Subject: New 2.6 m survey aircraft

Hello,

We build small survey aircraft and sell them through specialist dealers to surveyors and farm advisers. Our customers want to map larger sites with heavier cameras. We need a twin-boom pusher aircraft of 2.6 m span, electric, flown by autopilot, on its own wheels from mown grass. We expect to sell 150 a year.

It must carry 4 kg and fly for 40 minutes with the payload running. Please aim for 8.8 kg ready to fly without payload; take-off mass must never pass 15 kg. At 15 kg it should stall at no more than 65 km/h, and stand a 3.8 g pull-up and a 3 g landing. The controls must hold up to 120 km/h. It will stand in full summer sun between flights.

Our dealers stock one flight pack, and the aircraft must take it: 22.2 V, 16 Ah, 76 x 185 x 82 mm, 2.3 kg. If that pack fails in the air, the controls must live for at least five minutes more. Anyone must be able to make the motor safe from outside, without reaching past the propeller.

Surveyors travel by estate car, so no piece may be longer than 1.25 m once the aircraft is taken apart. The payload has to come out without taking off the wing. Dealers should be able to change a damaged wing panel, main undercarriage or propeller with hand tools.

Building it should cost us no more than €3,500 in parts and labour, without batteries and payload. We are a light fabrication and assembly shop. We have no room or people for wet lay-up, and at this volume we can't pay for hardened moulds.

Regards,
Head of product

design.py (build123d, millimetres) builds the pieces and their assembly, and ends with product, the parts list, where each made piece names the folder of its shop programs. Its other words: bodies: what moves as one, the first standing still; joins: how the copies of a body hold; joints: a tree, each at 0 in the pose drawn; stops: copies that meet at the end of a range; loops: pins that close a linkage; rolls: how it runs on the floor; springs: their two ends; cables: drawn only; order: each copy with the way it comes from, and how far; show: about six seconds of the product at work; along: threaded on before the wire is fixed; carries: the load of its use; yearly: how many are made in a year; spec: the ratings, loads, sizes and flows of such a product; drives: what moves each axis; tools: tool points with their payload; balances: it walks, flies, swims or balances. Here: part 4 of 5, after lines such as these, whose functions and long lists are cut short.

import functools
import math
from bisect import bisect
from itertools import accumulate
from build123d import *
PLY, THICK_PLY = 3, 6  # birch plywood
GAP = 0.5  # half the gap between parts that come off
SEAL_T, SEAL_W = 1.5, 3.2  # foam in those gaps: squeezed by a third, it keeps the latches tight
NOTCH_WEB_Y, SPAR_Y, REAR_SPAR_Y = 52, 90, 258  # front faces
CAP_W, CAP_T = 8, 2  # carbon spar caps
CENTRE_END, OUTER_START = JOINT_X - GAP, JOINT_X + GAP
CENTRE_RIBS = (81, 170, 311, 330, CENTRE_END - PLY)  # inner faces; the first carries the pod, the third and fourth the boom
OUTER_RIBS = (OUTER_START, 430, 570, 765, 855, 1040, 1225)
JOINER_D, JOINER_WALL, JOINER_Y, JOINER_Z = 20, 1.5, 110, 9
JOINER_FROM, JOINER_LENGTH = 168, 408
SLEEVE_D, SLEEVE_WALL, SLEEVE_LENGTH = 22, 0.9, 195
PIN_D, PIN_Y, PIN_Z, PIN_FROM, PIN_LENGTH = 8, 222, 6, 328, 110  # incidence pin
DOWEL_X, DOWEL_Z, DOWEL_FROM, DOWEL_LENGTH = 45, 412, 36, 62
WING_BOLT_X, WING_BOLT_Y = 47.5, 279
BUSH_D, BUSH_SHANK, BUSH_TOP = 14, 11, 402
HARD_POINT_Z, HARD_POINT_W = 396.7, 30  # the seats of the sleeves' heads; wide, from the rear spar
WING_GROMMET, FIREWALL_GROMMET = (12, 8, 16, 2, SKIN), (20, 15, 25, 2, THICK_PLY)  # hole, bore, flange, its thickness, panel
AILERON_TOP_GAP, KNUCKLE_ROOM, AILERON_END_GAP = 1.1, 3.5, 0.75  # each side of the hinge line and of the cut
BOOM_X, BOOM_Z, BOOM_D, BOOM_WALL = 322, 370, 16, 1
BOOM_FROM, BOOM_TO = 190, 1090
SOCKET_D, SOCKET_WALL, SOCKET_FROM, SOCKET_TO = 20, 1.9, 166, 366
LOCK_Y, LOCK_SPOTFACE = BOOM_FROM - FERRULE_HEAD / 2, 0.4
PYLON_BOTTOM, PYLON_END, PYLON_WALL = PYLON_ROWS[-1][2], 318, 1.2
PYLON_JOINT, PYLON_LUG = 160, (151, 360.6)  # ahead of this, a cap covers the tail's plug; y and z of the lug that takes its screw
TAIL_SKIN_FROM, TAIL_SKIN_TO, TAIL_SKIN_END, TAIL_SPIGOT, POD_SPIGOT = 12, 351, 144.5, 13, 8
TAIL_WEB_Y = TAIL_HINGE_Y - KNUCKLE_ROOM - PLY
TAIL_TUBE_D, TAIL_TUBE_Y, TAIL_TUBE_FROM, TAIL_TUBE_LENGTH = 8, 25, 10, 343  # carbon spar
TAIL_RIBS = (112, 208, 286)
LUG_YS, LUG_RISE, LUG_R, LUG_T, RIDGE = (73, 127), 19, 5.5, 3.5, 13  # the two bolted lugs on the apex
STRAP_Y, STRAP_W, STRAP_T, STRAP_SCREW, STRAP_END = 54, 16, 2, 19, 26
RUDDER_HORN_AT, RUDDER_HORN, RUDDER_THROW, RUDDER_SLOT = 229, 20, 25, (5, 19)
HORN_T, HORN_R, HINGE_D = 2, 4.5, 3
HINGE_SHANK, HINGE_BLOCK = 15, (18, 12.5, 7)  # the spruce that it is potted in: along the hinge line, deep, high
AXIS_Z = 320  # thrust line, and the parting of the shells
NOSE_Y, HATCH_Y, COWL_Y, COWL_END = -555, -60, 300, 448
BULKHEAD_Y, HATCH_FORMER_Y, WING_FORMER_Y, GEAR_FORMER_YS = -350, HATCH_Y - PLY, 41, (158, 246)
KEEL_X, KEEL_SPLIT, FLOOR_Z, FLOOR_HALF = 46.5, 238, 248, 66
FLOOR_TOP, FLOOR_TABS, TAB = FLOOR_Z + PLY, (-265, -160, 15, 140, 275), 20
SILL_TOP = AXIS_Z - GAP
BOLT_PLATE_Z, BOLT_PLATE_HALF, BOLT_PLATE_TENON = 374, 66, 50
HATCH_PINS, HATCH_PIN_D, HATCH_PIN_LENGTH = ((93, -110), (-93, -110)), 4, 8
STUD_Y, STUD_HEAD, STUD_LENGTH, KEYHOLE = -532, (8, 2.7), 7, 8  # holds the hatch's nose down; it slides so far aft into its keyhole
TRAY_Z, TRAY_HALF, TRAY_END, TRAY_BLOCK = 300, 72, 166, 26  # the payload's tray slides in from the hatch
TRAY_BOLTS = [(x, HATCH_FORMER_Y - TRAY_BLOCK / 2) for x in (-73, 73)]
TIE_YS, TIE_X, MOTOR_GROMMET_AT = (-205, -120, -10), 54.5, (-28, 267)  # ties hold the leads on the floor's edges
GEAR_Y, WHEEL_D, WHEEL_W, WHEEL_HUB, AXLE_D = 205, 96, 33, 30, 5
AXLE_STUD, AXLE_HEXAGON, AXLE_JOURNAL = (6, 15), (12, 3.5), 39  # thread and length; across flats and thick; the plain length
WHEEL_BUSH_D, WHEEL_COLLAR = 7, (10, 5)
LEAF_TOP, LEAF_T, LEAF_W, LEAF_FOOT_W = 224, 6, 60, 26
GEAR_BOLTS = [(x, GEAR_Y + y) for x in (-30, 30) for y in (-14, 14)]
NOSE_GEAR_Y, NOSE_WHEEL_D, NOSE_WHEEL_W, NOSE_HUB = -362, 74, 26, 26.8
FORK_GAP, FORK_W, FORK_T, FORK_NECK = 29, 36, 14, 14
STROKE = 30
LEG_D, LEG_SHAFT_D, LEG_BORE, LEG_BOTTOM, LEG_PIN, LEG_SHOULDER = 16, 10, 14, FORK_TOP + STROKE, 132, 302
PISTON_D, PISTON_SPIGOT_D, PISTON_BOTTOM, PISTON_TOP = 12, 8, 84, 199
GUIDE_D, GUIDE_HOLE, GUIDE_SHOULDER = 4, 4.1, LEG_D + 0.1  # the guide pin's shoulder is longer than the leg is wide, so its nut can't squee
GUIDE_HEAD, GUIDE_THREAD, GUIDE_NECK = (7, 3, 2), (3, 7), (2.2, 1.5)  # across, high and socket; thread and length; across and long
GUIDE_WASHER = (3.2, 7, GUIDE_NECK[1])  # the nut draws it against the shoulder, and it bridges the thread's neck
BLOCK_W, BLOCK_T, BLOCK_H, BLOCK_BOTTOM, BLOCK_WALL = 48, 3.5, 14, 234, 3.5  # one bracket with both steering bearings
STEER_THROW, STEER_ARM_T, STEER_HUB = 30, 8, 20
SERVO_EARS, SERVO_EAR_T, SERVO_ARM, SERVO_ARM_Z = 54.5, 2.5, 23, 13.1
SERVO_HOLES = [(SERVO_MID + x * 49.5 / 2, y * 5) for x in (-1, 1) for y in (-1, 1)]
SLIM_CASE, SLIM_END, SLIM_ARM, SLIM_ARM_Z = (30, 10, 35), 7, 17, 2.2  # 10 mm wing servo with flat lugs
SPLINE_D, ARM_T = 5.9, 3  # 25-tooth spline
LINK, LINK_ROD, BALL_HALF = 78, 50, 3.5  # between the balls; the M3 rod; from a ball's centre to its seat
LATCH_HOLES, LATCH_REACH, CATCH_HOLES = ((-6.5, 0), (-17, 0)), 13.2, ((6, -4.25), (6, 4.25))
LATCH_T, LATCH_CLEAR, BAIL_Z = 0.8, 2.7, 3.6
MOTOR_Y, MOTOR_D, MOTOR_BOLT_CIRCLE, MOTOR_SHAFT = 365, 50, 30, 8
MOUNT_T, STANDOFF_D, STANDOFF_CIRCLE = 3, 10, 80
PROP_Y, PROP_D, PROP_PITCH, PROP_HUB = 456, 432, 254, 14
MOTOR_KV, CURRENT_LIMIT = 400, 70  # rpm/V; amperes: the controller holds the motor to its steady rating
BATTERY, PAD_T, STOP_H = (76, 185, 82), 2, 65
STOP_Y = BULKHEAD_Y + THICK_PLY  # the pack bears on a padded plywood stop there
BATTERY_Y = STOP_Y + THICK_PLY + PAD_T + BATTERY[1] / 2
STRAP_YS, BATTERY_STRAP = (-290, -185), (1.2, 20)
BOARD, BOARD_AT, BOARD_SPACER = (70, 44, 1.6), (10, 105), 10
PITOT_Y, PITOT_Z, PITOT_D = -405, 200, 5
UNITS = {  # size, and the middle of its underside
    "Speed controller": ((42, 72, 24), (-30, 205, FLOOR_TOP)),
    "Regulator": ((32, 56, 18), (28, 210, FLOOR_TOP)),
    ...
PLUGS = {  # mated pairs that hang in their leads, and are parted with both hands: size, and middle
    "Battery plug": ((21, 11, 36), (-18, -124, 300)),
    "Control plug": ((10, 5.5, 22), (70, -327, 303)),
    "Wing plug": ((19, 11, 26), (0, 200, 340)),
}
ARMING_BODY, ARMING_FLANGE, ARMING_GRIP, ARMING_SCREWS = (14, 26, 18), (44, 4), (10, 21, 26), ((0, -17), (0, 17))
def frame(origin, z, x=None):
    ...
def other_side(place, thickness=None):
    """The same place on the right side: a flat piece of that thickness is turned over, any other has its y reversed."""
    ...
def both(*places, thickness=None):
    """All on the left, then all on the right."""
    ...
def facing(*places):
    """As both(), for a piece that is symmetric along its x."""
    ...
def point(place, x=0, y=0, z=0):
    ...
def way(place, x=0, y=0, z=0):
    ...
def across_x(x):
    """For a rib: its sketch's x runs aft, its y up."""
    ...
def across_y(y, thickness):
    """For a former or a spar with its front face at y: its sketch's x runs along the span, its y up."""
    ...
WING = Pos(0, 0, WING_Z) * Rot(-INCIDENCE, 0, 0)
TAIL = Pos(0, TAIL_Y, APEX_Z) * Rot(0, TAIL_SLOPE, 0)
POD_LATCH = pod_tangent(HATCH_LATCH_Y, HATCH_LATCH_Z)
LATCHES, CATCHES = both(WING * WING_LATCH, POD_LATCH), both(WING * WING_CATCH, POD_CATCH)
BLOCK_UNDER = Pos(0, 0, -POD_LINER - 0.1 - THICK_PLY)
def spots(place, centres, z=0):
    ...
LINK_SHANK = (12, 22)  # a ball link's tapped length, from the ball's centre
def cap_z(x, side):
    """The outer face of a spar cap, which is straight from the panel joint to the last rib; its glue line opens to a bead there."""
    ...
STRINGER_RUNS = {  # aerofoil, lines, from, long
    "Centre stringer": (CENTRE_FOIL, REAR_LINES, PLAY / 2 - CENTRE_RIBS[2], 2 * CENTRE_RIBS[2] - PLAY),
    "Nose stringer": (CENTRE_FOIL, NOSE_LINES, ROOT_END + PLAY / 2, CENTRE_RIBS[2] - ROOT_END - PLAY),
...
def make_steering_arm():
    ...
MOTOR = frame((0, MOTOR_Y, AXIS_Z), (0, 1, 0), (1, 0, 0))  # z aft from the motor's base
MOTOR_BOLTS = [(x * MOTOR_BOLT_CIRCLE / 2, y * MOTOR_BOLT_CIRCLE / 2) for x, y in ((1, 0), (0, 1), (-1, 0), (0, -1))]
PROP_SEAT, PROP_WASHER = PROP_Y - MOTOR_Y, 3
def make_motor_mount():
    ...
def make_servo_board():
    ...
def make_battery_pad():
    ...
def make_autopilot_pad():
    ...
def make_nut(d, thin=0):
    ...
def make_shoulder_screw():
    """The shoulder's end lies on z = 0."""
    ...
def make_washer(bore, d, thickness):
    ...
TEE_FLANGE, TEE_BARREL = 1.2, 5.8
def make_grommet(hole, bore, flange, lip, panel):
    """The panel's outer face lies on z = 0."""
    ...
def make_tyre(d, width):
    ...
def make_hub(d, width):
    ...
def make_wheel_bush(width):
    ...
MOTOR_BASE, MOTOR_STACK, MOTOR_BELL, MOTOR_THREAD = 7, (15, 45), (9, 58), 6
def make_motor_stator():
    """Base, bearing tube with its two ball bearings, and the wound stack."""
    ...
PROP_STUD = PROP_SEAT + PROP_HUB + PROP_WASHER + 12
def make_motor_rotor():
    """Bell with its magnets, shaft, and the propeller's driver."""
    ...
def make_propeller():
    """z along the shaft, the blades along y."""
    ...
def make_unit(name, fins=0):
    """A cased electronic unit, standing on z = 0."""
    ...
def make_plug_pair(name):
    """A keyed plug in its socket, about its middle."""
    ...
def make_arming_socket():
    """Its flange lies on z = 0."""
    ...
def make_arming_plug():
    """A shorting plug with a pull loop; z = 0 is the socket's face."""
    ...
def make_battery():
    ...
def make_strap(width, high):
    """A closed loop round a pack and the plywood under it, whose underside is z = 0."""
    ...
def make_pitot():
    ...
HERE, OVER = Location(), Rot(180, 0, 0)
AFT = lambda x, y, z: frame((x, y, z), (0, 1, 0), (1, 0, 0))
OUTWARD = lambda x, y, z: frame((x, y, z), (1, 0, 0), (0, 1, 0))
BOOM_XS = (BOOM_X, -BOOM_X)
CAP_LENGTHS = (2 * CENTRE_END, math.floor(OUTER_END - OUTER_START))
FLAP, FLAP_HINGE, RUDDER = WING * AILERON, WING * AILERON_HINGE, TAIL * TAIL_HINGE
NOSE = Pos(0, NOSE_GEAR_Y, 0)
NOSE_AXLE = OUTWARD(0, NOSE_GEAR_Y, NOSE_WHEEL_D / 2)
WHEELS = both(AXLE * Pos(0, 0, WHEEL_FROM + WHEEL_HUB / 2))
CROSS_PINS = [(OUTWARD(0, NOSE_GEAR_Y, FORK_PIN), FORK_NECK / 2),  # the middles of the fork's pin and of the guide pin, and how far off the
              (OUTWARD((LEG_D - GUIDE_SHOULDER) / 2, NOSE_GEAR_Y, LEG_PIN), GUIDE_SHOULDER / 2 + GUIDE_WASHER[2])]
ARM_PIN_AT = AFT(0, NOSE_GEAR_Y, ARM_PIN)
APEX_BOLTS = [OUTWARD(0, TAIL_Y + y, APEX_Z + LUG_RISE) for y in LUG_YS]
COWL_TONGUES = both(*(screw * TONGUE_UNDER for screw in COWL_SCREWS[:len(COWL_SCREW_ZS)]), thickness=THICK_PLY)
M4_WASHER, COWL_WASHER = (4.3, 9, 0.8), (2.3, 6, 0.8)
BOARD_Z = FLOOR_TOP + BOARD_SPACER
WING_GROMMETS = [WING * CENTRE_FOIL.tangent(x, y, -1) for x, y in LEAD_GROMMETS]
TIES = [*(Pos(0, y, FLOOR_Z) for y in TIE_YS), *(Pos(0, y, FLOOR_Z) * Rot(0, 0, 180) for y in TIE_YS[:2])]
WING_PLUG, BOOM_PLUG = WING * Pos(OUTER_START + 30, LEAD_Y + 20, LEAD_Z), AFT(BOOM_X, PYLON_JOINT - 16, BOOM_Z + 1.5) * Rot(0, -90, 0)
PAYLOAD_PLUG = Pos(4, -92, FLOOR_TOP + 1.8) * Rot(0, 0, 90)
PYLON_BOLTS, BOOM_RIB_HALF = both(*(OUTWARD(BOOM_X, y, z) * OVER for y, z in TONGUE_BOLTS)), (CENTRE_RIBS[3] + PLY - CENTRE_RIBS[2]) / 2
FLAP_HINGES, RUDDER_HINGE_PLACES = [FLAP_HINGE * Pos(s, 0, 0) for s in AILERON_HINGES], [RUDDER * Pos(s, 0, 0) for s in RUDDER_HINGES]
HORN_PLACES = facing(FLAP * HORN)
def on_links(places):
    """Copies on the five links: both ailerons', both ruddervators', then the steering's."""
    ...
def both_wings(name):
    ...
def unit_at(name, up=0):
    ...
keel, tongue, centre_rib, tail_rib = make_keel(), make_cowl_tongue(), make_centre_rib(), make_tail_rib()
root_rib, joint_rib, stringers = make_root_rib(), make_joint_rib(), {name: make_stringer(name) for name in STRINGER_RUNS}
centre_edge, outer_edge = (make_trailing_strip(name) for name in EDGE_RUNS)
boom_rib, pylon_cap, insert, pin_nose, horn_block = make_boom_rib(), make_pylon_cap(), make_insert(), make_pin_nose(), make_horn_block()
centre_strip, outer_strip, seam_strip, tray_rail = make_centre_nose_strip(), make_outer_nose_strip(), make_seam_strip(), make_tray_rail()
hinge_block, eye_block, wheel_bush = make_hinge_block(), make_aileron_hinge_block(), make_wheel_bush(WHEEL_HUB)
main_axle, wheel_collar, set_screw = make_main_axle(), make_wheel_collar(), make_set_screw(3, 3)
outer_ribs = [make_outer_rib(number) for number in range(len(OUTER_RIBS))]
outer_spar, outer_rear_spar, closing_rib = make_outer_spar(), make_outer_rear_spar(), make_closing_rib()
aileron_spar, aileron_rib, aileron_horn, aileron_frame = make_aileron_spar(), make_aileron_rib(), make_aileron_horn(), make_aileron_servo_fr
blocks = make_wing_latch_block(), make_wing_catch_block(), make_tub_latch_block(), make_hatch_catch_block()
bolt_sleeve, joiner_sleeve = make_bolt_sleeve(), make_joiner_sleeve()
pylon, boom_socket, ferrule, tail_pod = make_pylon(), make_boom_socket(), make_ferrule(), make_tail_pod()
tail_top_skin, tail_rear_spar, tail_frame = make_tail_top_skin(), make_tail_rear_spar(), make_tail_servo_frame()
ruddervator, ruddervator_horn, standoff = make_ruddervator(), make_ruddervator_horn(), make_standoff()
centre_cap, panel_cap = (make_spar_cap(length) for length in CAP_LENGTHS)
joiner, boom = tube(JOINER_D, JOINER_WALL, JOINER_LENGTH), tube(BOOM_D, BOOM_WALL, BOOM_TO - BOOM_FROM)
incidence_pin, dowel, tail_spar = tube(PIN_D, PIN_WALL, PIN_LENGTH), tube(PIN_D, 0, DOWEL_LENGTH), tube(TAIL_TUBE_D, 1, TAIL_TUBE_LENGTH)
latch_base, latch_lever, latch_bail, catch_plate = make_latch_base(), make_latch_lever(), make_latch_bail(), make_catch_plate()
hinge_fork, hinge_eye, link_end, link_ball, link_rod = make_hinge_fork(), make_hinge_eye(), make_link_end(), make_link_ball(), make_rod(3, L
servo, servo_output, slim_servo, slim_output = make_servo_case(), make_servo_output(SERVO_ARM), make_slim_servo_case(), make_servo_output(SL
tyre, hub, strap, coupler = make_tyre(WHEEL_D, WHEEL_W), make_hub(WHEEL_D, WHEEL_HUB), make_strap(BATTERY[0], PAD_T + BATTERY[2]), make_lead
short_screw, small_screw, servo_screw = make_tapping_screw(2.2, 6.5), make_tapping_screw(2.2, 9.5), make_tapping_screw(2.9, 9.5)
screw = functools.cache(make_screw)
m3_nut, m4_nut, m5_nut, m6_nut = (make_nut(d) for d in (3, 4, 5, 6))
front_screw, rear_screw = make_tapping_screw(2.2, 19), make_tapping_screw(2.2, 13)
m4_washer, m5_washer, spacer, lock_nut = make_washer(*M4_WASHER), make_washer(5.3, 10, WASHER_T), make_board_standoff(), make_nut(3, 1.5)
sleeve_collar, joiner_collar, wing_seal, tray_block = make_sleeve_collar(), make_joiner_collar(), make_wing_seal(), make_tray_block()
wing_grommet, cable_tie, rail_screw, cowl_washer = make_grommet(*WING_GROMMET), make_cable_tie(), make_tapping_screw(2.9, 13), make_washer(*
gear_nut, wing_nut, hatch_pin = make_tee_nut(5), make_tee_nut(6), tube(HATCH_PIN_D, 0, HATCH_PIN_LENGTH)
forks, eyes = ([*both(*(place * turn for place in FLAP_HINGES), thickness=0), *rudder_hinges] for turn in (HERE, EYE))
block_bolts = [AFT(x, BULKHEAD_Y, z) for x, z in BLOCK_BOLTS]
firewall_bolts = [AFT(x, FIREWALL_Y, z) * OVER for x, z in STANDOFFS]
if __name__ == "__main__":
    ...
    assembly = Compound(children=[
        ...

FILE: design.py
        Pos(0, 0, GEAR_PLATE_Z) * make_gear_plate(),  # Gear plate-1
        Pos(0, 0, DOUBLER_Z) * make_gear_doubler(),  # Gear doubler-1
        *[Pos(x, y, GEAR_PLATE_Z + THICK_PLY) * gear_nut for x, y in GEAR_BOLTS],  # Gear tee nut
        Pos(0, 0, BOLT_PLATE_Z) * make_bolt_plate(),  # Bolt plate-1
        *[Pos(x, y, BOLT_PLATE_Z) * OVER * wing_nut for x, y in WING_BOLTS],  # Wing tee nut
        *[place * seam_strip for place in both(SEAM_LAP)],  # Seam strip
        *[place * tray_rail for place in facing(RAIL_PLACE)],  # Tray rail
        across_y(STOP_Y, THICK_PLY) * make_battery_stop(),  # Battery stop-1
        across_y(STOP_Y + THICK_PLY, PAD_T) * make_stop_pad(),  # Stop pad-1
        Pos(0, 0, SILL_TOP - PLY) * make_sill(),  # Sill-1
        NOSE_SERVO * Pos(0, 0, -PLY - THICK_PLY) * make_servo_rail(),  # Servo rail-1
        Pos(0, 0, SILL_TOP) * make_hatch_seal(),  # Hatch seal-1
        Pos(0, STUD_Y, AXIS_Z + GAP + PLY - STUD_LENGTH) * make_hatch_stud(),  # Hatch stud-1
        Pos(0, 0, TRAY_Z) * make_payload_tray(),  # Payload tray-1
        *[Pos(x, y, TRAY_Z - THICK_PLY) * tray_block for x, y in TRAY_BOLTS],  # Tray block
        *[Pos(x, y, TRAY_Z - THICK_PLY) * OVER * gear_nut for x, y in TRAY_BOLTS],  # Tray tee nut
        *[Pos(x, y, TRAY_Z + PLY) * screw(5, 10) for x, y in TRAY_BOLTS],  # Tray bolt
        Pos(0, 0, AXIS_Z + GAP) * make_hatch_frame(),  # Hatch frame-1
        *[Pos(x, y, AXIS_Z + GAP + PLY - HATCH_PIN_LENGTH) * hatch_pin for x, y in HATCH_PINS],  # Hatch pin
        *[place * tongue for place in COWL_TONGUES],  # Cowl tongue
        *[place * cowl_washer for place in COWL_SCREWS],  # Cowl washer
        *[place * Pos(0, 0, COWL_WASHER[2]) * small_screw for place in COWL_SCREWS],  # Cowl screw
        # Latches: left wing, left of the hatch, right wing, right of the hatch
        *[place * BLOCK_UNDER * blocks[0] for place in LATCHES[::2]],  # Wing latch block
        *[place * TONGUE_UNDER * blocks[1] for place in CATCHES[::2]],  # Wing catch block
        *[place * BLOCK_UNDER * blocks[2] for place in LATCHES[1::2]],  # Tub latch block
        *[place * BLOCK_UNDER * blocks[3] for place in CATCHES[1::2]],  # Hatch catch block
        *[place * latch_base for place in LATCHES],  # Latch base
        *[place * latch_lever for place in LATCHES],  # Latch lever
        *[place * latch_bail for place in LATCHES],  # Latch bail
        *[place * catch_plate for place in CATCHES],  # Catch plate
        *[spot * small_screw for place in LATCHES for spot in spots(place, LATCH_HOLES, LATCH_T)],  # Latch screw
        *[spot * small_screw for place in CATCHES for spot in spots(place, CATCH_HOLES, LATCH_T)],  # Catch screw
        # Centre wing
        WING * make_centre_top_skin(),  # Centre top skin-1
        WING * make_centre_bottom_skin(),  # Centre bottom skin-1
        *[WING * across_x(x) * root_rib for x in ROOT_RIB_XS],  # Root rib
        *[WING * across_x(x) * centre_rib for x in CENTRE_RIB_XS],  # Centre rib
        *[WING * across_x(x) * joint_rib for x in JOINT_RIB_XS],  # Joint rib
        *[WING * across_x(x) * boom_rib for x in BOOM_RIB_XS],  # Boom rib
        *[place * centre_strip for place in both(WING * nose_strip(*NOSE_STRIPS[0]))],  # Centre nose strip
        *[WING * place * stringers["Centre stringer"] for place in stringer_places("Centre stringer")],  # Centre stringer
        *[place * stringers["Nose stringer"] for place in both_wings("Nose stringer")],  # Nose stringer
        WING * trailing_place("Centre trailing strip") * centre_edge,  # Centre trailing strip-1
        WING * across_y(SPAR_Y, PLY) * make_centre_spar(),  # Centre spar-1
        WING * across_y(REAR_SPAR_Y, PLY) * make_centre_rear_spar(),  # Centre rear spar-1
        WING * across_y(NOTCH_WEB_Y, THICK_PLY) * make_notch_web(),  # Notch web-1
        *[WING * OUTWARD(-CENTRE_END, SPAR_Y + PLY / 2, cap_z(0, side) - side * CAP_T / 2) * centre_cap for side in (1, -1)],  # Centre cap
        *[place * joiner_sleeve for place in both(WING * OUTWARD(CENTRE_END - SLEEVE_LENGTH, JOINER_Y, JOINER_Z))],  # Joiner sleeve
        *[place * sleeve_collar for place in both(WING * across_x(CENTRE_RIBS[1] + PLY), thickness=THICK_PLY)],  # Sleeve collar
        *[place * wing_seal for place in both(WING * across_x(CENTRE_END), thickness=SEAL_T)],  # Wing seal
        *[place * wing_grommet for place in WING_GROMMETS],  # Wing grommet
        *[AFT(x, DOWEL_FROM, DOWEL_Z) * dowel for x in (DOWEL_X, -DOWEL_X)],  # Wing dowel
        Pos(0, WING_BOLT_Y, HARD_POINT_Z) * make_hard_point(),  # Hard point-1
        *[Pos(x, y, BUSH_TOP) * bolt_sleeve for x, y in WING_BOLTS],  # Bolt sleeve
        *[Pos(x, y, BUSH_TOP) * screw(6, 30) for x, y in WING_BOLTS],  # Wing bolt
        *[Pos(x, 0, 0) * pylon for x in BOOM_XS],  # Pylon
        *[place * Pos(0, 0, BOOM_RIB_HALF + M4_WASHER[2]) * screw(4, 30) for place in PYLON_BOLTS],  # Pylon bolt
        *[place * turn * Pos(0, 0, BOOM_RIB_HALF) * m4_washer for place in PYLON_BOLTS for turn in (HERE, OVER)],  # Pylon washer
        *[place * OVER * Pos(0, 0, BOOM_RIB_HALF + M4_WASHER[2]) * m4_nut for place in PYLON_BOLTS],  # Pylon nut
        *[Pos(x, *PYLON_LUG) * OVER * insert for x in BOOM_XS],  # Pylon insert
        *[Pos(x, 0, 0) * pylon_cap for x in BOOM_XS],  # Pylon cap
        *[Pos(x, 0, 0) * CAP_SEAT * OVER * screw(3, 6) for x in BOOM_XS],  # Cap screw
        *[AFT(x, SOCKET_FROM, BOOM_Z) * boom_socket for x in BOOM_XS],  # Boom socket
        # Outer wings
        WING * make_left_top_skin(),  # Left top skin-1
        WING * make_left_bottom_skin(),  # Left bottom skin-1
        other_side(WING) * make_right_top_skin(),  # Right top skin-1
        other_side(WING) * make_right_bottom_skin(),  # Right bottom skin-1
        *[place * outer_ribs[0] for place in both(WING * across_x(OUTER_RIBS[0]), thickness=PLY)],  # Outer rib A
        *[place * outer_ribs[1] for place in both(WING * across_x(OUTER_RIBS[1]), thickness=PLY)],  # Outer rib B
        *[place * outer_ribs[2] for place in both(WING * across_x(OUTER_RIBS[2]), thickness=PLY)],  # Outer rib C
        *[place * outer_ribs[3] for place in both(WING * across_x(OUTER_RIBS[3]), thickness=PLY)],  # Outer rib D
        *[place * outer_ribs[4] for place in both(WING * across_x(OUTER_RIBS[4]), thickness=PLY)],  # Outer rib E
        *[place * outer_ribs[5] for place in both(WING * across_x(OUTER_RIBS[5]), thickness=PLY)],  # Outer rib F
        *[place * outer_ribs[6] for place in both(WING * across_x(OUTER_RIBS[6]), thickness=PLY)],  # Outer rib G
        *[place * outer_spar for place in both(WING * across_y(SPAR_Y, PLY), thickness=PLY)],  # Outer spar
        *[place * panel_cap for place in both(WING * outer_cap(1), WING * outer_cap(-1))],  # Outer cap
        *[place * outer_strip for place in both(WING * nose_strip(*NOSE_STRIPS[1]))],  # Outer nose strip
        *[place * stringers["Outer stringer"] for place in both_wings("Outer stringer")],  # Outer stringer
        *[place * stringers["Catch stringer"] for place in both_wings("Catch stringer")],  # Catch stringer
        *[place * stringers["Bay stringer"] for place in both_wings("Bay stringer")],  # Bay stringer
        *[place * stringers["Tip stringer"] for place in both_wings("Tip stringer")],  # Tip stringer
        *[place * outer_edge for place in both(WING * trailing_place("Outer trailing strip"))],  # Outer trailing strip
        *[place * outer_rear_spar for place in both(FLAP * across_y(-KNUCKLE_ROOM - PLY, PLY), thickness=PLY)],  # Outer rear spar
        *[place * closing_rib for place in both(FLAP * across_x(-AILERON_END_GAP - PLY), thickness=PLY)],  # Closing rib
        *[place * joiner for place in both(WING * OUTWARD(JOINER_FROM, JOINER_Y, JOINER_Z))],  # Joiner
        *[place * joiner_collar for place in both(*(WING * across_x(x) for x in (OUTER_RIBS[0] + PLY, OUTER_RIBS[2] - THICK_PLY)), thickness=THICK_PLY)],  # Joiner collar
        *[place * incidence_pin for place in both(WING * OUTWARD(PIN_FROM, PIN_Y, PIN_Z))],  # Incidence pin
        *[place * pin_nose for place in both(WING * OUTWARD(PIN_FROM, PIN_Y, PIN_Z))],  # Pin nose
        *[place * aileron_frame for place in both(WING * WING_BAY.place)],  # Aileron servo frame
        WING * make_left_aileron_cover(),  # Left aileron cover-1
        other_side(WING) * make_right_aileron_cover(),  # Right aileron cover-1
        *[place * small_screw for place in both(*(WING * seat for seat in WING_BAY.seats))],  # Aileron cover screw
        # Ailerons
        FLAP * make_left_aileron_top_skin(),  # Left aileron top skin-1
        FLAP * make_left_aileron_bottom_skin(),  # Left aileron bottom skin-1
        other_side(FLAP) * make_right_aileron_top_skin(),  # Right aileron top skin-1
        other_side(FLAP) * make_right_aileron_bottom_skin(),  # Right aileron bottom skin-1
        *[place * aileron_spar for place in both(FLAP * across_y(KNUCKLE_ROOM, PLY), thickness=PLY)],  # Aileron spar
        *[place * aileron_rib for place in both(FLAP * across_x(AILERON_END_GAP), thickness=PLY)],  # Aileron rib
        *[place * horn_block for place in HORN_PLACES],  # Horn block
        *[place * aileron_horn for place in HORN_PLACES],  # Aileron horn
        *[place * head * front_screw for place in HORN_PLACES for head in HORN_HEADS[:-1]],  # Front foot screw
        *[place * HORN_HEADS[-1] * rear_screw for place in HORN_PLACES],  # Rear foot screw
        # Booms and tail
        *[AFT(x, BOOM_FROM, BOOM_Z) * boom for x in BOOM_XS],  # Boom
        *[AFT(x, BOOM_FROM, BOOM_Z) * ferrule for x in BOOM_XS],  # Ferrule
        *[Pos(x, LOCK_Y, PYLON_BOTTOM + LOCK_SPOTFACE) * OVER * screw(3, 8) for x in BOOM_XS],  # Boom lock screw
        *[place * tail_pod for place in both(TAIL, thickness=0)],  # Tail pod
        *[place * tail_top_skin for place in (TAIL, other_side(TAIL) * Pos(TAIL_SKIN_FROM + TAIL_SKIN_TO, 0, 0) * Rot(0, 0, 180))],  # Tail top skin
        TAIL * make_left_tail_bottom_skin(),  # Left tail bottom skin-1
        other_side(TAIL) * make_right_tail_bottom_skin(),  # Right tail bottom skin-1
        *[place * tail_rib for place in both(*(TAIL * across_x(x) for x in TAIL_RIBS), thickness=PLY)],  # Tail rib
        *[place * tail_spar for place in both(TAIL * OUTWARD(TAIL_TUBE_FROM, TAIL_TUBE_Y, 0))],  # Tail spar
        *[place * tail_rear_spar for place in both(TAIL * across_y(TAIL_WEB_Y, PLY), thickness=PLY)],  # Tail rear spar
        TAIL * make_left_apex_fitting(),  # Left apex fitting-1
        other_side(TAIL) * make_right_apex_fitting(),  # Right apex fitting-1
        *[place * Pos(0, 0, LUG_T) * screw(3, 12) for place in APEX_BOLTS],  # Apex bolt
        *[place * OVER * Pos(0, 0, LUG_T) * m3_nut for place in APEX_BOLTS],  # Apex nut
        STRAP * make_apex_strap(),  # Apex strap-1
        *[place * Pos(0, 0, STRAP_T) * small_screw for place in STRAP_SEATS],  # Strap screw
        *[place * tail_frame for place in both(TAIL * FIN_BAY.place)],  # Tail servo frame
        TAIL * make_left_tail_cover(),  # Left tail cover-1
        other_side(TAIL) * make_right_tail_cover(),  # Right tail cover-1
        *[place * small_screw for place in both(*(TAIL * seat for seat in FIN_BAY.seats))],  # Tail cover screw
        *[place * ruddervator for place in both(RUDDER, thickness=0)],  # Ruddervator
        *[place * ruddervator_horn for place in both(RUDDER * across_x(RUDDER_HORN_AT), thickness=HORN_T)],  # Ruddervator horn
        # Hinges, servos and links
        *[place * hinge_fork for place in forks],  # Hinge fork
        *[place * hinge_eye for place in eyes],  # Hinge eye
        *[place * hinge_block for place in forks],  # Hinge block
        *[place * eye_block for place in facing(*FLAP_HINGES)],  # Aileron hinge block
        *[place * servo for place in (*both(WING * AILERON_SERVO), NOSE_SERVO)],  # Servo
        *[place * servo_output for place in (*both(WING * AILERON_ARM), NOSE_ARM)],  # Servo arm
        *[spot * servo_screw for place in both(WING * AILERON_SERVO) for spot in spots(place, SERVO_HOLES, SERVO_EAR_T)],  # Servo screw
        *[spot * rail_screw for spot in spots(NOSE_SERVO, SERVO_HOLES, SERVO_EAR_T)],  # Rail screw
        *[place * slim_servo for place in both(TAIL * TAIL_SERVO)],  # Tail servo
        *[place * slim_output for place in both(TAIL * TAIL_ARM)],  # Tail servo arm
        *[place * short_screw for place in both(*(TAIL * seat for seat in SLIM_SCREWS))],  # Tail servo screw
        *[place * link_rod for place in on_links(lambda link: [link.rod])],  # Link rod
        *[place * lock_nut for place in on_links(lambda link: link.lock_nuts)],  # Rod nut
        *[place * link_end for place in on_links(lambda link: link.ends)],  # Link end
        *[place * link_ball for place in on_links(lambda link: link.balls)],  # Link ball
        *[place * screw(3, 10) for place in on_links(lambda link: link.screws[:1])],  # Arm screw
        *[place * screw(3, 14) for place in on_links(lambda link: link.screws[1:])],  # Horn screw
        *[place * m3_nut for place in on_links(lambda link: [link.balls[1] * OVER * Pos(0, 0, BALL_HALF + HORN_T)])[:-1]],  # Horn nut
        *[place * coupler for place in (*both(WING_PLUG), *both(BOOM_PLUG), PAYLOAD_PLUG)],  # Lead coupler
        # Main gear
        Pos(0, GEAR_Y, 0) * make_leaf(),  # Leaf-1
        *[Pos(x, y, LEAF_TOP - LEAF_T) * OVER * screw(5, 20) for x, y in GEAR_BOLTS],  # Leaf bolt
        *[place * main_axle for place in both(AXLE)],  # Main axle
        *[place * m6_nut for place in both(AXLE * OVER * Pos(0, 0, LEAF_T))],  # Axle nut
        *[place * wheel_collar for place in both(AXLE * Pos(0, 0, COLLAR_FROM))],  # Wheel collar
        *[place * set_screw for place in both(AXLE * frame((AXLE_D / 2 + 2.98, 0, COLLAR_FROM + WHEEL_COLLAR[1] / 2), (1, 0, 0)))],  # Collar screw
        *[place * wheel_bush for place in WHEELS],  # Main bush
        *[place * hub for place in WHEELS],  # Main hub
        *[place * tyre for place in WHEELS],  # Main tyre
        # Nose gear
        NOSE * make_bearing_block(),  # Bearing block-1
        *[place * Pos(0, 0, THICK_PLY + M4_WASHER[2]) * screw(4, 20) for place in block_bolts],  # Block bolt
        *[place * seat * m4_washer for seat in (Pos(0, 0, THICK_PLY), OVER * Pos(0, 0, BLOCK_T)) for place in block_bolts],  # Block washer
        *[place * OVER * Pos(0, 0, BLOCK_T + M4_WASHER[2]) * m4_nut for place in block_bolts],  # Block nut
        NOSE * make_nose_leg(),  # Nose leg-1
        NOSE * Pos(0, 0, LEG_BOTTOM) * make_leg_bush(),  # Leg bush-1
        NOSE * Pos(0, 0, STEER_ARM_Z) * make_steering_arm(),  # Steering arm-1
        ARM_PIN_AT * Pos(0, 0, STEER_HUB / 2) * screw(3, 25),  # Arm pin-1
        ARM_PIN_AT * OVER * Pos(0, 0, STEER_HUB / 2) * m3_nut,  # Arm pin nut-1
        NOSE * Pos(0, 0, SPRING_SEAT) * make_nose_spring(),  # Nose spring-1
        NOSE * Pos(0, 0, PISTON_TOP) * make_piston_head(),  # Piston head-1
        NOSE * make_piston(),  # Piston-1
        NOSE * Rot(90, 0, 0) * make_fork(),  # Fork-1
        CROSS_PINS[0][0] * Pos(0, 0, FORK_NECK / 2) * screw(3, 20),  # Cross pin-1
        CROSS_PINS[1][0] * Pos(0, 0, -GUIDE_SHOULDER / 2) * make_shoulder_screw(),  # Guide pin-1
        CROSS_PINS[1][0] * OVER * Pos(0, 0, GUIDE_SHOULDER / 2) * make_washer(*GUIDE_WASHER),  # Guide washer-1
        *[place * OVER * Pos(0, 0, seat) * m3_nut for place, seat in CROSS_PINS],  # Cross pin nut
        NOSE_AXLE * Pos(0, 0, FORK_W / 2) * screw(5, 45),  # Nose axle-1
        NOSE_AXLE * OVER * Pos(0, 0, FORK_W / 2) * m5_nut,  # Nose axle nut-1
        *[NOSE_AXLE * Pos(0, 0, z) * m5_washer for z in (FORK_GAP / 2 - WASHER_T, -FORK_GAP / 2)],  # Nose washer
        NOSE_AXLE * make_wheel_bush(NOSE_HUB),  # Nose bush-1
        NOSE_AXLE * make_hub(NOSE_WHEEL_D, NOSE_HUB),  # Nose hub-1
        NOSE_AXLE * make_tyre(NOSE_WHEEL_D, NOSE_WHEEL_W),  # Nose tyre-1
        # Drive
        *[AFT(x, COWL_Y, z) * standoff for x, z in STANDOFFS],  # Standoff
        *[place * m4_washer for place in firewall_bolts],  # Firewall washer
        *[place * Pos(0, 0, M4_WASHER[2]) * screw(4, 16) for place in firewall_bolts],  # Firewall bolt
        MOTOR * Pos(0, 0, -MOUNT_T) * make_motor_mount(),  # Motor mount-1
        *[AFT(x, MOTOR_Y, z) * screw(4, 10) for x, z in STANDOFFS],  # Mount screw
        *[place * OVER * screw(4, 8) for place in spots(MOTOR, MOTOR_BOLTS, -MOUNT_T)],  # Motor screw
        MOTOR * make_motor_stator(),  # Motor stator-1
        MOTOR * make_motor_rotor(),  # Motor rotor-1
        MOTOR * Pos(0, 0, PROP_SEAT) * make_propeller(),  # Propeller-1

        MOTOR * Pos(0, 0, PROP_SEAT + PROP_HUB) * make_washer(8.4, 24, PROP_WASHER),  # Propeller washer-1
        MOTOR * Pos(0, 0, PROP_SEAT + PROP_HUB + PROP_WASHER) * make_nut(MOTOR_SHAFT),  # Propeller nut-1
        # Electrics
        unit_at("Speed controller") * make_unit("Speed controller", fins=6),  # Speed controller-1
        unit_at("Regulator") * make_unit("Regulator", fins=4),  # Regulator-1
        unit_at("Power module") * make_unit("Power module"),  # Power module-1
        unit_at("Autopilot", -PAD_T) * make_autopilot_pad(),  # Autopilot pad-1
        unit_at("Autopilot") * make_unit("Autopilot"),  # Autopilot-1
        unit_at("Telemetry radio") * make_unit("Telemetry radio"),  # Telemetry radio-1
        unit_at("Receiver") * make_unit("Receiver"),  # Receiver-1
        unit_at("Airspeed sensor") * make_unit("Airspeed sensor"),  # Airspeed sensor-1
        unit_at("Satellite receiver") * make_unit("Satellite receiver"),  # Satellite receiver-1
        Pos(*PLUGS["Battery plug"][1]) * make_plug_pair("Battery plug"),  # Battery plug-1
        Pos(*PLUGS["Control plug"][1]) * make_plug_pair("Control plug"),  # Control plug-1
        Pos(*PLUGS["Wing plug"][1]) * make_plug_pair("Wing plug"),  # Wing plug-1
        unit_at("Control battery") * make_unit("Control battery"),  # Control battery-1
        unit_at("Control battery", -PLY) * make_strap(*UNITS["Control battery"][0][::2]),  # Control strap-1
        unit_at("Main fuse") * make_unit("Main fuse"),  # Main fuse-1
        unit_at("Feed fuse") * make_unit("Feed fuse"),  # Feed fuse-1
        unit_at("Tap fuse") * make_unit("Tap fuse"),  # Tap fuse-1
        AFT(MOTOR_GROMMET_AT[0], COWL_Y, MOTOR_GROMMET_AT[1]) * make_grommet(*FIREWALL_GROMMET),  # Firewall grommet-1
        *[place * cable_tie for place in TIES],  # Cable tie
        ARMING_SEAT * make_arming_plate(),  # Arming plate-1
        ARMING_SEAT * make_arming_socket(),  # Arming socket-1
        *[place * OVER * servo_screw for place in spots(ARMING_SEAT, ARMING_SCREWS, -ARMING_FLANGE[1])],  # Socket screw
        ARMING_SEAT * make_arming_plug(),  # Arming plug-1
        *[Pos(x, y, FLOOR_TOP) * spacer for x, y in BOARD_SCREWS],  # Board standoff
        Pos(*BOARD_AT, BOARD_Z) * make_servo_board(),  # Servo board-1
        *[Pos(x, y, BOARD_Z + BOARD[2]) * screw(3, 6) for x, y in BOARD_SCREWS],  # Board screw
        *[Pos(x, y, FLOOR_Z) * OVER * screw(3, 8) for x, y in BOARD_SCREWS],  # Floor screw
        Pos(0, BATTERY_Y, FLOOR_TOP) * make_battery_pad(),  # Battery pad-1
        Pos(0, BATTERY_Y, FLOOR_TOP + PAD_T) * make_battery(),  # Battery-1
        *[Pos(0, y, FLOOR_Z) * strap for y in STRAP_YS],  # Battery strap
        Pos(0, PITOT_Y, 0) * make_pitot(),  # Pitot tube-1
    ])


# ================================================================ The product
GREY, BLACK, WHITE = "#b0bbc8 paint", "black plastic", "white plastic"
SIDES = ("left", "right")
EMPTY_GRAMS, BATTERY_GRAMS, PAYLOAD_KG, TAKE_OFF_KG = 6500, 2300, 4, 15
WEB_LOAD = 161  # newtons a g that the laden pod hangs on the notch's web, through the dowels
RIB_NAMES = [f"Outer rib {letter}" for letter in "ABCDEFG"]


def xyz(vector, side=0):
    """A point or direction of the left side, or its mirror image on the right."""
    v = Vector(vector)
    return [round(-v.X if side else v.X, 4), round(v.Y, 4), round(v.Z, 4)]


def copies(name, count, start=0):
    return [f"{name}-{start + k + 1}" for k in range(count)]


def made(material, finish, *names):
    return {name: {"folder": name.lower().replace(" ", "_"), "material": material, "finish": finish} for name in names}


def standard(size, *names, **finish):
    return {name: {"bought": size, **finish} for name in names}


def bought(what, material, finish, grams, threads=None):
    return {"bought": what, "material": material, "finish": finish, "grams": grams, **({"threads": threads} if threads else {})}


def thread(d, start, end, male=False):
    return {"male": male, "d": d, "pitch": {3: 0.5, 4: 0.7, 5: 0.8, 6: 1, 8: 1.25}[d], "from": list(start), "to": list(end)}


def carbon(what, grams):
    return bought(what, "carbon fibre", BLACK, grams)


def tee_nut(d, grams):
    return bought(f"tee nut M{d} x 7, four prongs, steel", "mild steel", "zinc steel", grams, [thread(d, (0, 0, TEE_FLANGE), (0, 0, -TEE_BARREL))])


def grommet(hole, bore, flange, lip, panel):
    what = f"rubber grommet for a {hole} mm hole, {hole} x {bore}, {panel} mm panel"
    return {**bought(what, "rubber", "black rubber", round(hole / 10, 1)), "flexible": True}


LATCH = "toggle latch, 40 long, with driver holes in its lever, zinc steel, 200 N"
HINGE = f"pinned hinge, barbed round shanks {HINGE_D} x {HINGE_SHANK}, nylon"
BALL_LINK = "ball link M3, nylon with brass ball"
SERVO = "digital servo, standard size, 7.4 V 2.5 A, 2 N m, 0.16 s per 60 deg, metal gears 300:1, with aluminium arm"
SLIM_SERVO = "digital wing servo, 10 mm, 7.4 V 1.6 A, 1.1 N m, 0.15 s per 60 deg, metal gears 330:1, with aluminium arm"
OUTRUNNER = f"brushless outrunner motor 4130, {MOTOR_KV} rpm/V, 6S to 8S, 70 A and 100 A for 30 s, two ball bearings, M8 propeller driver"
MAIN_WHEEL, NOSE_WHEEL = (f"aircraft wheel {d} x {w}, rubber on a nylon hub with an oiled bronze bush, 5 mm bore" for d, w in ((WHEEL_D, WHEEL_W), (NOSE_WHEEL_D, NOSE_WHEEL_W)))

PIECES = {
    **made("ABS", GREY, "Tub", "Deck", "Hatch", "Cowl", "Centre top skin", "Centre bottom skin", "Tail top skin",
           *(f"{side} {skin} skin" for side in ("Left", "Right") for skin in ("top", "bottom", "aileron top", "aileron bottom", "tail bottom"))),
    **made("plywood", "birch", "Keel", "Nose bulkhead", "Hatch former", "Wing former", "Front gear former", "Rear gear former", "Firewall", "Floor",
           "Gear plate", "Bolt plate", "Sill", "Hatch frame", "Cowl tongue", "Wing latch block", "Wing catch block", "Tub latch block",
           "Hatch catch block", "Centre rib", "Centre spar", "Notch web", "Centre rear spar"),
    **made("beech", "beech", "Hard point"),
    **made("plywood", "birch", *RIB_NAMES, "Outer spar", "Aileron servo frame",
           "Tail rib", "Tail servo frame", "Sleeve collar", "Joiner collar", "Servo rail", "Payload tray", "Tray block",
           "Boom rib", "Gear doubler", "Battery stop", "Arming plate", "Root rib", "Joint rib"),
    **made("plywood", GREY, "Outer rear spar", "Closing rib", "Aileron spar", "Aileron rib", "Tail rear spar"),
    **made("ABS", WHITE, "Seam strip"),
    **made("PA12", WHITE, "Bearing block", "Pin nose"),
    **made("PA12", GREY, "Pylon", "Pylon cap", "Tail pod", "Aileron horn",
           *(f"{side} {name}" for side in ("Left", "Right") for name in ("apex fitting", "aileron cover", "tail cover"))),
    **made("spruce", GREY, "Ruddervator"),
    **made("spruce", "spruce", "Centre nose strip", "Outer nose strip", "Hinge block", "Aileron hinge block", "Horn block", *STRINGER_RUNS, *EDGE_RUNS),
    **made("phenolic laminate", GREY, "Ruddervator horn"),
    **made("aluminium 6063-T6", "aluminium", "Tray rail"),
    **made("aluminium 6061-T6", "aluminium", "Joiner sleeve", "Bolt sleeve", "Ferrule", "Standoff", "Motor mount", "Steering arm", "Fork", "Hatch stud"),
    **made("aluminium 6061-T6", GREY, "Boom socket"),
    **made("aluminium 5052-H32", "aluminium", "Apex strap"),
    **made("aluminium 7075-T6", "black paint", "Leaf"),
    **made("aluminium 7075-T6", "aluminium", "Nose leg", "Piston"),
    **made("spring steel", "steel", "Nose spring"),
    **made("acetal (POM)", WHITE, "Leg bush", "Piston head"),
    **made("foam", "black foam", "Battery pad", "Stop pad", "Autopilot pad", "Hatch seal", "Wing seal"),
    **made("FR4", "green plastic", "Servo board"),
    # Machine screws are class 10.9; those without a lock nut go in with medium threadlocker
    **standard("TAPPING 2.2x9.5", "Cowl screw", "Latch screw", "Catch screw", "Aileron cover screw", "Tail cover screw", "Strap screw"),
    **standard("TAPPING 2.2x6.5", "Tail servo screw"), **standard("TAPPING 2.2x13", "Rear foot screw"), **standard("TAPPING 2.2x19", "Front foot screw"),
    **standard("TAPPING 2.9x9.5", "Servo screw", "Socket screw"), **standard("TAPPING 2.9x13", "Rail screw"),
    **standard("ISO7380 M3x6", "Board screw", "Cap screw"), **standard("ISO7380 M3x8", "Floor screw", "Boom lock screw"),
    **standard("ISO7380 M3x10", "Arm screw"), **standard("ISO7380 M3x12", "Apex bolt", finish="zinc steel"), **standard("ISO7380 M3x14", "Horn screw"),
    **standard("ISO7380 M3x20", "Cross pin"), **standard("ISO7380 M3x25", "Arm pin"),
    **standard("ISO7380 M4x8", "Motor screw"), **standard("ISO7380 M4x10", "Mount screw"),
    **standard("ISO7380 M4x16", "Firewall bolt"), **standard("ISO7380 M4x20", "Block bolt"), **standard("ISO7380 M4x30", "Pylon bolt"),
    **standard("ISO7380 M5x10", "Tray bolt"), **standard("ISO7380 M5x20", "Leaf bolt"), **standard("ISO7380 M6x30", "Wing bolt", finish="zinc steel"),
    **standard("ISO4026 M3x3", "Collar screw"), **standard(f"INSERT M3x{INSERT_LENGTH}", "Pylon insert"),
    **standard("ISO10511 M3", "Apex nut", "Horn nut", "Arm pin nut", "Cross pin nut"), **standard("ISO4035 M3", "Rod nut"),
    **standard("ISO10511 M4", "Block nut", "Pylon nut"),
    **standard("ISO7040 M5", "Nose axle nut"), **standard("ISO7040 M6", "Axle nut"), **standard("ISO7040 M8", "Propeller nut"),
    **standard("ISO7089 M4", "Block washer", "Firewall washer", "Pylon washer"), **standard("ISO7089 M5", "Nose washer"),
    **standard(f"ROD M3x{LINK_ROD}", "Link rod"), **standard(f"ISO2338 {HATCH_PIN_D}x{HATCH_PIN_LENGTH}", "Hatch pin"),
    "Gear tee nut": tee_nut(5, 3), "Tray tee nut": tee_nut(5, 3), "Wing tee nut": tee_nut(6, 4),
    "Boom": carbon(f"carbon tube {BOOM_D} x {BOOM_WALL}, {BOOM_TO - BOOM_FROM} long", 66),
    "Joiner": carbon(f"carbon tube {JOINER_D} x {JOINER_WALL}, {JOINER_LENGTH} long", 55),
    "Tail spar": carbon(f"carbon tube {TAIL_TUBE_D} x 1, {TAIL_TUBE_LENGTH} long", 12),
    "Incidence pin": carbon(f"carbon tube {PIN_D} x 1, {PIN_LENGTH} long", 4),
    "Wing dowel": carbon(f"carbon rod {PIN_D}, {DOWEL_LENGTH} long", 5),
    "Centre cap": carbon(f"pultruded carbon strip {CAP_W} x {CAP_T}, {CAP_LENGTHS[0]:g} long", 18),
    "Outer cap": carbon(f"pultruded carbon strip {CAP_W} x {CAP_T}, {CAP_LENGTHS[1]:g} long", 21),
    "Latch base": bought(LATCH, "mild steel", "zinc steel", 1.8),
    "Latch lever": bought(LATCH, "mild steel", "zinc steel", 2.5),
    "Latch bail": bought(LATCH, "mild steel", "zinc steel", 1.1),
    "Catch plate": bought("catch plate for toggle latch 40, 15 wide, zinc steel, 250 N", "mild steel", "zinc steel", 1.1),
    "Hinge fork": bought(HINGE, "nylon", WHITE, 0.2), "Hinge eye": bought(HINGE, "nylon", WHITE, 0.2),
    "Link end": bought(BALL_LINK, "nylon", BLACK, 0.7, [thread(3, (LINK_SHANK[1], 0, 0), (LINK_SHANK[0], 0, 0))]),
    "Link ball": bought(BALL_LINK, "brass", "brass", 0.7),
    "Servo": bought(SERVO, "aluminium", BLACK, 50),
    "Servo arm": bought(SERVO, "aluminium", "aluminium", 5, [thread(3, (SERVO_ARM, 0, ARM_T), (SERVO_ARM, 0, 0))]),
    "Tail servo": bought(SLIM_SERVO, "aluminium", BLACK, 25),
    "Tail servo arm": bought(SLIM_SERVO, "aluminium", "aluminium", 3, [thread(3, (SLIM_ARM, 0, ARM_T), (SLIM_ARM, 0, 0))]),
    "Lead coupler": bought("servo plug and socket, three pins at 2.54, keyed and latching, 3 A", "nylon", BLACK, 1),
    "Main tyre": bought(MAIN_WHEEL, "rubber", "black rubber", 55), "Main hub": bought(MAIN_WHEEL, "nylon", "light grey plastic", 20),
    "Nose tyre": bought(NOSE_WHEEL, "rubber", "black rubber", 28), "Nose hub": bought(NOSE_WHEEL, "nylon", "light grey plastic", 11),
    "Main bush": bought(MAIN_WHEEL, "bronze", "bronze", 4), "Nose bush": bought(NOSE_WHEEL, "bronze", "bronze", 3.5),
    "Main axle": bought(f"bolt-on aircraft axle {AXLE_D} x {AXLE_JOURNAL}, hardened and ground steel, hexagon and M{AXLE_STUD[0]} stud", "steel", "steel", 12,
                        [thread(AXLE_STUD[0], (0, 0, -1), (0, 0, -AXLE_STUD[1]), male=True)]),
    "Nose axle": bought("axle bolt M5 x 45 with a plain ground shank 5 x 35, class 10.9", "steel", "zinc steel", 8, [thread(5, (0, 0, -35), (0, 0, -45), male=True)]),
    "Guide pin": bought(f"shoulder screw {GUIDE_D} x {LEG_D}, M{GUIDE_THREAD[0]}, ground shoulder, class 12.9, zinc flake coated", "steel", "zinc steel", 2.7,
                        [thread(GUIDE_THREAD[0], (0, 0, -GUIDE_NECK[1]), (0, 0, -GUIDE_THREAD[1]), male=True)]),
    "Guide washer": bought("spacer washer {} x {} x {}, steel".format(*GUIDE_WASHER), "steel", "zinc steel", 0.4),
    "Wheel collar": bought(f"wheel collar {AXLE_D} x {WHEEL_COLLAR[0]} x {WHEEL_COLLAR[1]}, tapped M3, nickel-plated brass", "brass", "nickel", 2.3,
                           [thread(3, *((d / 2, 0, WHEEL_COLLAR[1] / 2) for d in (WHEEL_COLLAR[0], AXLE_D)))]),
    "Motor stator": bought(OUTRUNNER, "aluminium", "black paint", 240, [thread(4, (x, y, 0), (x, y, MOTOR_THREAD)) for x, y in MOTOR_BOLTS]),
    "Motor rotor": bought(OUTRUNNER, "steel", "black paint", 170, [thread(MOTOR_SHAFT, (0, 0, PROP_SEAT + PROP_HUB), (0, 0, PROP_STUD), male=True)]),
    "Propeller": bought("pusher propeller 17 x 10 inch, glass-filled nylon, 8 mm bore", "nylon", "dark grey plastic", 64),
    "Propeller washer": bought(f"propeller washer 8.4 x 24 x {PROP_WASHER}, aluminium", "aluminium", "aluminium", 3),
    "Speed controller": bought(f"brushless speed controller, 6S to 12S, 100 A, opto-coupled, with thermal cut-back and its current limit set to {CURRENT_LIMIT} A",
                               "aluminium", "black paint", 110),
    "Regulator": bought("switching regulator, 3S to 14S on a main and a back-up input with ideal diodes and a voltage sense of each, 7.4 V 25 A out, "
                        "with a second output of 5.2 V 15 W", "aluminium", "red paint", 55),
    "Power module": bought("power module, 50 V 120 A current sensor, 5.2 V 3 A out", "PC", BLACK, 25),
    "Autopilot": bought("autopilot with inertial sensors and barometer, 5 V 0.5 A from either of two inputs, two battery monitors, 8 PWM outputs", "PC", "dark grey plastic", 40),
    "Telemetry radio": bought("telemetry radio 915 MHz, 5 V 0.1 A", "PC", BLACK, 18),
    "Receiver": bought("control receiver 2.4 GHz, SBUS, 5 V 0.1 A", "PC", BLACK, 12),
    "Airspeed sensor": bought("differential pressure sensor 1 psi, I2C, 5 V", "PC", BLACK, 5),
    "Satellite receiver": bought("GNSS receiver with compass, 5 V 0.15 A", "PC", BLACK, 18),
    "Battery plug": bought("XT90 plug and socket, 90 A, 120 A peak", "nylon", "yellow plastic", 15),
    "Control plug": bought("XT30 plug and socket, 15 A, 30 A peak", "nylon", "yellow plastic", 2),
    "Wing plug": bought("plug and socket, twelve pins at 3.0, keyed and latching, 5 A a pin", "nylon", BLACK, 6),
    "Arming socket": bought("XT90 panel socket with flange, 90 A, 120 A peak", "nylon", "yellow plastic", 12),
    "Arming plug": bought("XT90-S shorting plug with pull loop, spark-suppressed, 90 A, 120 A peak", "nylon", "red plastic", 10),
    "Main fuse": bought("MIDI fuse 80 A 58 V, slow, bolted in a covered holder", "nylon", BLACK, 35),
    "Feed fuse": bought("mini blade fuse 15 A 58 V in a covered holder", "nylon", BLACK, 6),
    "Tap fuse": bought("mini blade fuse 10 A 58 V in a covered holder", "nylon", BLACK, 6),
    "Wing grommet": grommet(*WING_GROMMET), "Firewall grommet": grommet(*FIREWALL_GROMMET),
    "Cowl washer": bought("rubber washer {} x {} x {}, EPDM".format(*COWL_WASHER), "rubber", "grey rubber", 0.03),
    "Cable tie": {**bought("cable tie 2.5 x 100, nylon, 80 N", "nylon", WHITE, 0.3), "flexible": True},
    "Battery": bought("lithium polymer pack 6S, 22.2 V 16 Ah 15C, with protection board and thermistor", "lithium polymer", "blue plastic", BATTERY_GRAMS),
    "Control battery": bought("lithium polymer pack 3S, 11.1 V 1.5 Ah 25C, with protection board and thermistor", "lithium polymer", "blue plastic", 125),
    "Control strap": {**bought("hook-and-loop strap 20 x 200", "fabric", "black fabric", 3), "flexible": True},
    "Battery strap": {**bought("hook-and-loop strap 20 x 400", "fabric", "black fabric", 6), "flexible": True},
    "Board standoff": bought(f"hexagon standoff M3 x {BOARD_SPACER}, female-female, 5.5 across flats, brass", "brass", "brass", 1.8,
                             [thread(3, (0, 0, end), (0, 0, BOARD_SPACER / 2)) for end in (0, BOARD_SPACER)]),
    "Pitot tube": bought(f"pitot-static tube {PITOT_D} mm, bent", "aluminium", "aluminium", 9),
}

BODIES, JOINS, JOINTS, LOOPS, DRIVES = {"airframe": []}, [], [], [], []


def glue(these, *those):
    """Epoxy, thickened where it fills a gap: along the shells' seams, round the ribs, and between a skin and the blocks under it."""
    JOINS.extend([a, b, "glue"] for a in ([these] if isinstance(these, str) else these) for b in those)


def put(names, direction, travel, side=0):
    return {"put": [names] if isinstance(names, str) else names, "from": xyz(Vector(direction).normalized(), side), "travel": travel}


def hinge(name, on, members, place, axis, side=0, throw=None):
    """A joint, and the body of the same name that it moves."""
    BODIES[name] = members
    JOINTS.append({"name": name, "type": "hinge", "on": on, "moves": name, "at": xyz(place.position, side), "axis": xyz(axis, side),
                   **({"range": [-throw, throw]} if throw else {})})


def linkage(name, number, link, base, servo, arm, arm_place, side, rated, peak, speed):
    """The servo's arm and the rod close a four-bar loop with the joint that they drive. Gives the steps that fit the rod."""
    ends, balls, rod = copies("Link end", 2, 2 * number), copies("Link ball", 2, 2 * number), f"Link rod-{number + 1}"
    nuts = copies("Rod nut", 2, 2 * number)
    screws, axis = [f"Arm screw-{number + 1}", f"Horn screw-{number + 1}"], way(base * link.balls[1], z=1)
    hinge(f"{name} servo", "airframe", [arm, balls[0], screws[0]], base * arm_place, axis, side)
    hinge(f"{name} rod", f"{name} servo", [rod, *nuts, *ends], base * link.balls[0], axis, side)
    BODIES[name] += [balls[1], screws[1]]
    LOOPS.append({"between": [f"{name} rod", name], "at": xyz(point(base * link.balls[1]), side), "axis": xyz(axis, side)})
    DRIVES.append({"joint": name, "by": [servo, arm], "rated": rated, "peak": peak, "speed": speed, "brake": False})
    return [{"group": f"{name} link", "steps": [put(rod, (0, 0, 1), 10), *(put(nut, -way(base * place, x=1), 14, side) for nut, place in zip(nuts, link.ends)),
                                                *(put([end, ball], -way(base * place, x=1), 14, side) for end, ball, place in zip(ends, balls, link.ends))]},
            put(f"@{name} link", way(base * link.balls[0], z=1), 20, side),
            *(put(screw, way(base * ball, z=1), 14, side) for screw, ball in zip(screws, link.balls))]


def hinge_steps(first, count, holders, spar, backward, side):
    """Gives the moving halves, the blocks for the fixed ones, and the steps that pot the hinges in the control surface."""
    forks, eyes, blocks = (copies(f"Hinge {name}", count, first) for name in ("fork", "eye", "block"))
    glue([*forks, *blocks], spar)
    for fork, block, eye, holder in zip(forks, blocks, eyes, holders):
        glue(fork, block)
        glue(eye, holder)
    return eyes, blocks, [put([fork, eye], -backward, HINGE_SHANK + 5, side) for fork, eye in zip(forks, eyes)]


UPWARD, DOWNWARD, FORWARD, BACKWARD, LEFTWARD, RIGHTWARD = (Vector(*v) for v in ((0, 0, 1), (0, 0, -1), (0, -1, 0), (0, 1, 0), (1, 0, 0), (-1, 0, 0)))
WING_UP, TAIL_UP, TAIL_OUT = way(WING, z=1), way(TAIL, z=1), way(TAIL, x=1)

# ---- Pod: the frame is slotted together aside, then bonded into the tub
KEELS, RINGS = copies("Keel", 2), ["Nose bulkhead-1", "Hatch former-1", "Wing former-1", "Front gear former-1", "Rear gear former-1"]
glue([*RINGS, "Firewall-1", "Floor-1", "Gear plate-1"], *KEELS)
glue([*RINGS, "Firewall-1", *KEELS, "Gear doubler-1", "Sill-1", *copies("Tub latch block", 2)], "Tub-1")
glue([*RINGS[1:], "Firewall-1", "Tub-1"], "Deck-1")
glue("Floor-1", *RINGS, "Firewall-1")
glue("Gear plate-1", *RINGS[3:])
glue("Gear doubler-1", "Gear plate-1", *KEELS)
glue(copies("Seam strip", 2), "Tub-1", "Deck-1", *RINGS[2:])
glue(copies("Tray rail", 2), *RINGS[1:4])
glue("Battery stop-1", RINGS[0], "Floor-1", "Stop pad-1")
glue("Arming plate-1", "Tub-1")
glue("Bolt plate-1", RINGS[-1], "Firewall-1")
glue("Sill-1", *RINGS[:2], "Servo rail-1", "Hatch seal-1")
glue(copies("Tray block", 2), RINGS[1])
glue("Firewall-1", *copies("Cowl tongue", 4))
glue("Hatch frame-1", "Hatch-1", "Hatch stud-1", *copies("Hatch pin", len(HATCH_PINS)))
glue("Hatch-1", *copies("Hatch catch block", 2))
glue(copies("Gear tee nut", 4), "Gear plate-1")
glue(copies("Wing tee nut", 2), "Bolt plate-1")
for block, nut in zip(copies("Tray block", 2), copies("Tray tee nut", 2)):
    glue(nut, block)
POD_STEPS = [
    put("Tub-1", UPWARD, 10),
    *(put(f"Tub latch block-{side + 1}", -way(POD_LATCH, z=1), 15, side) for side in range(2)),
    {"group": "pod frame", "steps": [
        put("Gear plate-1", UPWARD, 10), put("Gear doubler-1", DOWNWARD, 10), put(copies("Gear tee nut", 4), UPWARD, 10),
        put(RINGS[3], FORWARD, 10), put(RINGS[4], BACKWARD, 10), put(KEELS, DOWNWARD, 40), put(RINGS[1:3], UPWARD, 60),
        {"group": "bulkhead", "steps": [
            put(RINGS[0], UPWARD, 10), put("Bearing block-1", FORWARD, 20), put(copies("Block washer", 4), BACKWARD, 5), put(copies("Block bolt", 4), BACKWARD, 25),
            put(copies("Block washer", 4, 4), FORWARD, 12), put(copies("Block nut", 4), FORWARD, 12)]},
        put("@bulkhead", UPWARD, 60),
        {"group": "floor", "steps": [put("Floor-1", UPWARD, 10), put(copies("Board standoff", 4), UPWARD, 10), put(copies("Floor screw", 4), DOWNWARD, 10)]},
        {"put": ["@floor"], "path": [[0, 0, 5], [0, COWL_Y - BULKHEAD_Y, 0]]},
        put("Battery stop-1", BACKWARD, 10), put("Stop pad-1", BACKWARD, 10), *(put(f"Tray rail-{side + 1}", RIGHTWARD, 12, side) for side in range(2)),
        put(copies("Tray block", 2), FORWARD, 10), put(copies("Tray tee nut", 2), DOWNWARD, 10),
        {"group": "bolt plate", "steps": [put("Bolt plate-1", UPWARD, 10), put(copies("Wing tee nut", 2), DOWNWARD, 10)]},
        put("@bolt plate", BACKWARD, 20),
        {"group": "firewall", "steps": [
            put("Firewall-1", UPWARD, 10), *(put(f"Cowl tongue-{k + 1}", way(screw, z=1), 15) for k, screw in enumerate(COWL_SCREWS)),
            put("Firewall grommet-1", BACKWARD, 12), put(copies("Standoff", 4), BACKWARD, 20),
            put(copies("Firewall washer", 4), FORWARD, 5), put(copies("Firewall bolt", 4), FORWARD, 20)]},
        put("@firewall", BACKWARD, 30), *(put(f"Seam strip-{side + 1}", LEFTWARD, 8, side) for side in range(2))]},
    put("@pod frame", UPWARD, 120),
    {"group": "arming socket", "steps": [
        put("Arming plate-1", UPWARD, 10), put("Arming socket-1", -way(ARMING, z=1), 10), put(copies("Socket screw", 2), -way(ARMING, z=1), 12)]},
    {"put": ["@arming socket"], "path": [[40, 0, -10], [0, 0, 80]]}]

hinge("steering", "airframe", ["Nose leg-1", "Leg bush-1", "Steering arm-1", "Arm pin-1", "Arm pin nut-1", "Guide pin-1", "Guide washer-1", "Cross pin nut-2",
                               "Nose spring-1"], NOSE * Pos(0, 0, LEG_SHOULDER), UPWARD, throw=STEER_THROW)
JOINS += [["Leg bush-1", "Nose leg-1", "press"], ["Piston head-1", "Piston-1", "press"]]
BODIES["nose fork"] = ["Piston-1", "Piston head-1", "Fork-1", "Cross pin-1", "Cross pin nut-1", "Nose axle-1", "Nose axle nut-1", *copies("Nose washer", 2)]
JOINTS.append({"name": "nose spring", "type": "slide", "on": "steering", "moves": "nose fork", "at": [0, NOSE_GEAR_Y, LEG_PIN], "axis": [0, 0, 1], "range": [0, STROKE]})
hinge("nose wheel", "nose fork", ["Nose bush-1", "Nose hub-1", "Nose tyre-1"], NOSE_AXLE, LEFTWARD)
STEERING_LINK = linkage("steering", 4, NOSE_LINK, HERE, "Servo-3", "Servo arm-3", NOSE_ARM, 0, 1, 2, 375)
GEAR_STEPS = [
    {"group": "nose strut", "steps": [
        put("Fork-1", UPWARD, 10), put("Piston-1", UPWARD, 15), put("Cross pin-1", LEFTWARD, 25), put("Cross pin nut-1", RIGHTWARD, 10),
        put("Leg bush-1", UPWARD, 80), put("Piston head-1", UPWARD, 12), put("Nose spring-1", UPWARD, 10), put("Nose leg-1", UPWARD, 170),
        put("Guide pin-1", LEFTWARD, 28), put("Guide washer-1", RIGHTWARD, 12), put("Cross pin nut-2", RIGHTWARD, 12),
        put(BODIES["nose wheel"], DOWNWARD, 60), put(copies("Nose washer", 2), DOWNWARD, 45),
        put("Nose axle-1", LEFTWARD, 50), put("Nose axle nut-1", RIGHTWARD, 12)]},
    put("@nose strut", DOWNWARD, 120), put("Steering arm-1", UPWARD, 15), put("Arm pin-1", BACKWARD, 26), put("Arm pin nut-1", FORWARD, 8),
    {"group": "sill", "steps": [
        put("Sill-1", UPWARD, 10), put("Servo rail-1", DOWNWARD, 10),
        {"group": "steering servo", "steps": [put(["Servo-3", "Servo arm-3"], UPWARD, 10), *STEERING_LINK[:-1]]},
        put("@steering servo", UPWARD, 35), put(copies("Rail screw", 4), UPWARD, 15)]},
    put("@sill", UPWARD, 40), STEERING_LINK[-1],
    put("Leaf-1", DOWNWARD, 20), put(copies("Leaf bolt", 4), DOWNWARD, 24)]
for side, hand in enumerate(SIDES):
    one = lambda name: f"{name}-{side + 1}"
    wheel = [one("Main bush"), one("Main hub"), one("Main tyre")]
    hinge(f"{hand} wheel", "airframe", wheel, WHEELS[side], LEFTWARD)
    GEAR_STEPS += [put(one("Main axle"), LEFTWARD, 15, side), put(one("Axle nut"), RIGHTWARD, 12, side), put(wheel, LEFTWARD, 45, side),
                   put(one("Wheel collar"), LEFTWARD, 12, side), put(one("Collar screw"), BACKWARD, 5)]

hinge("propeller", "airframe", ["Motor rotor-1", "Propeller-1", "Propeller washer-1", "Propeller nut-1"], MOTOR * Pos(0, 0, PROP_SEAT), BACKWARD)
DRIVES.append({"joint": "propeller", "by": ["Motor stator-1", "Motor rotor-1"], "rated": 1.6, "peak": round(CURRENT_LIMIT * 9.55 / MOTOR_KV, 2),
               "speed": 8500 * 6, "brake": False})
ON_FLOOR = [f"{name}-1" for name, (_, at) in UNITS.items() if at[2] == FLOOR_TOP] + ["Autopilot pad-1", "Battery pad-1"]
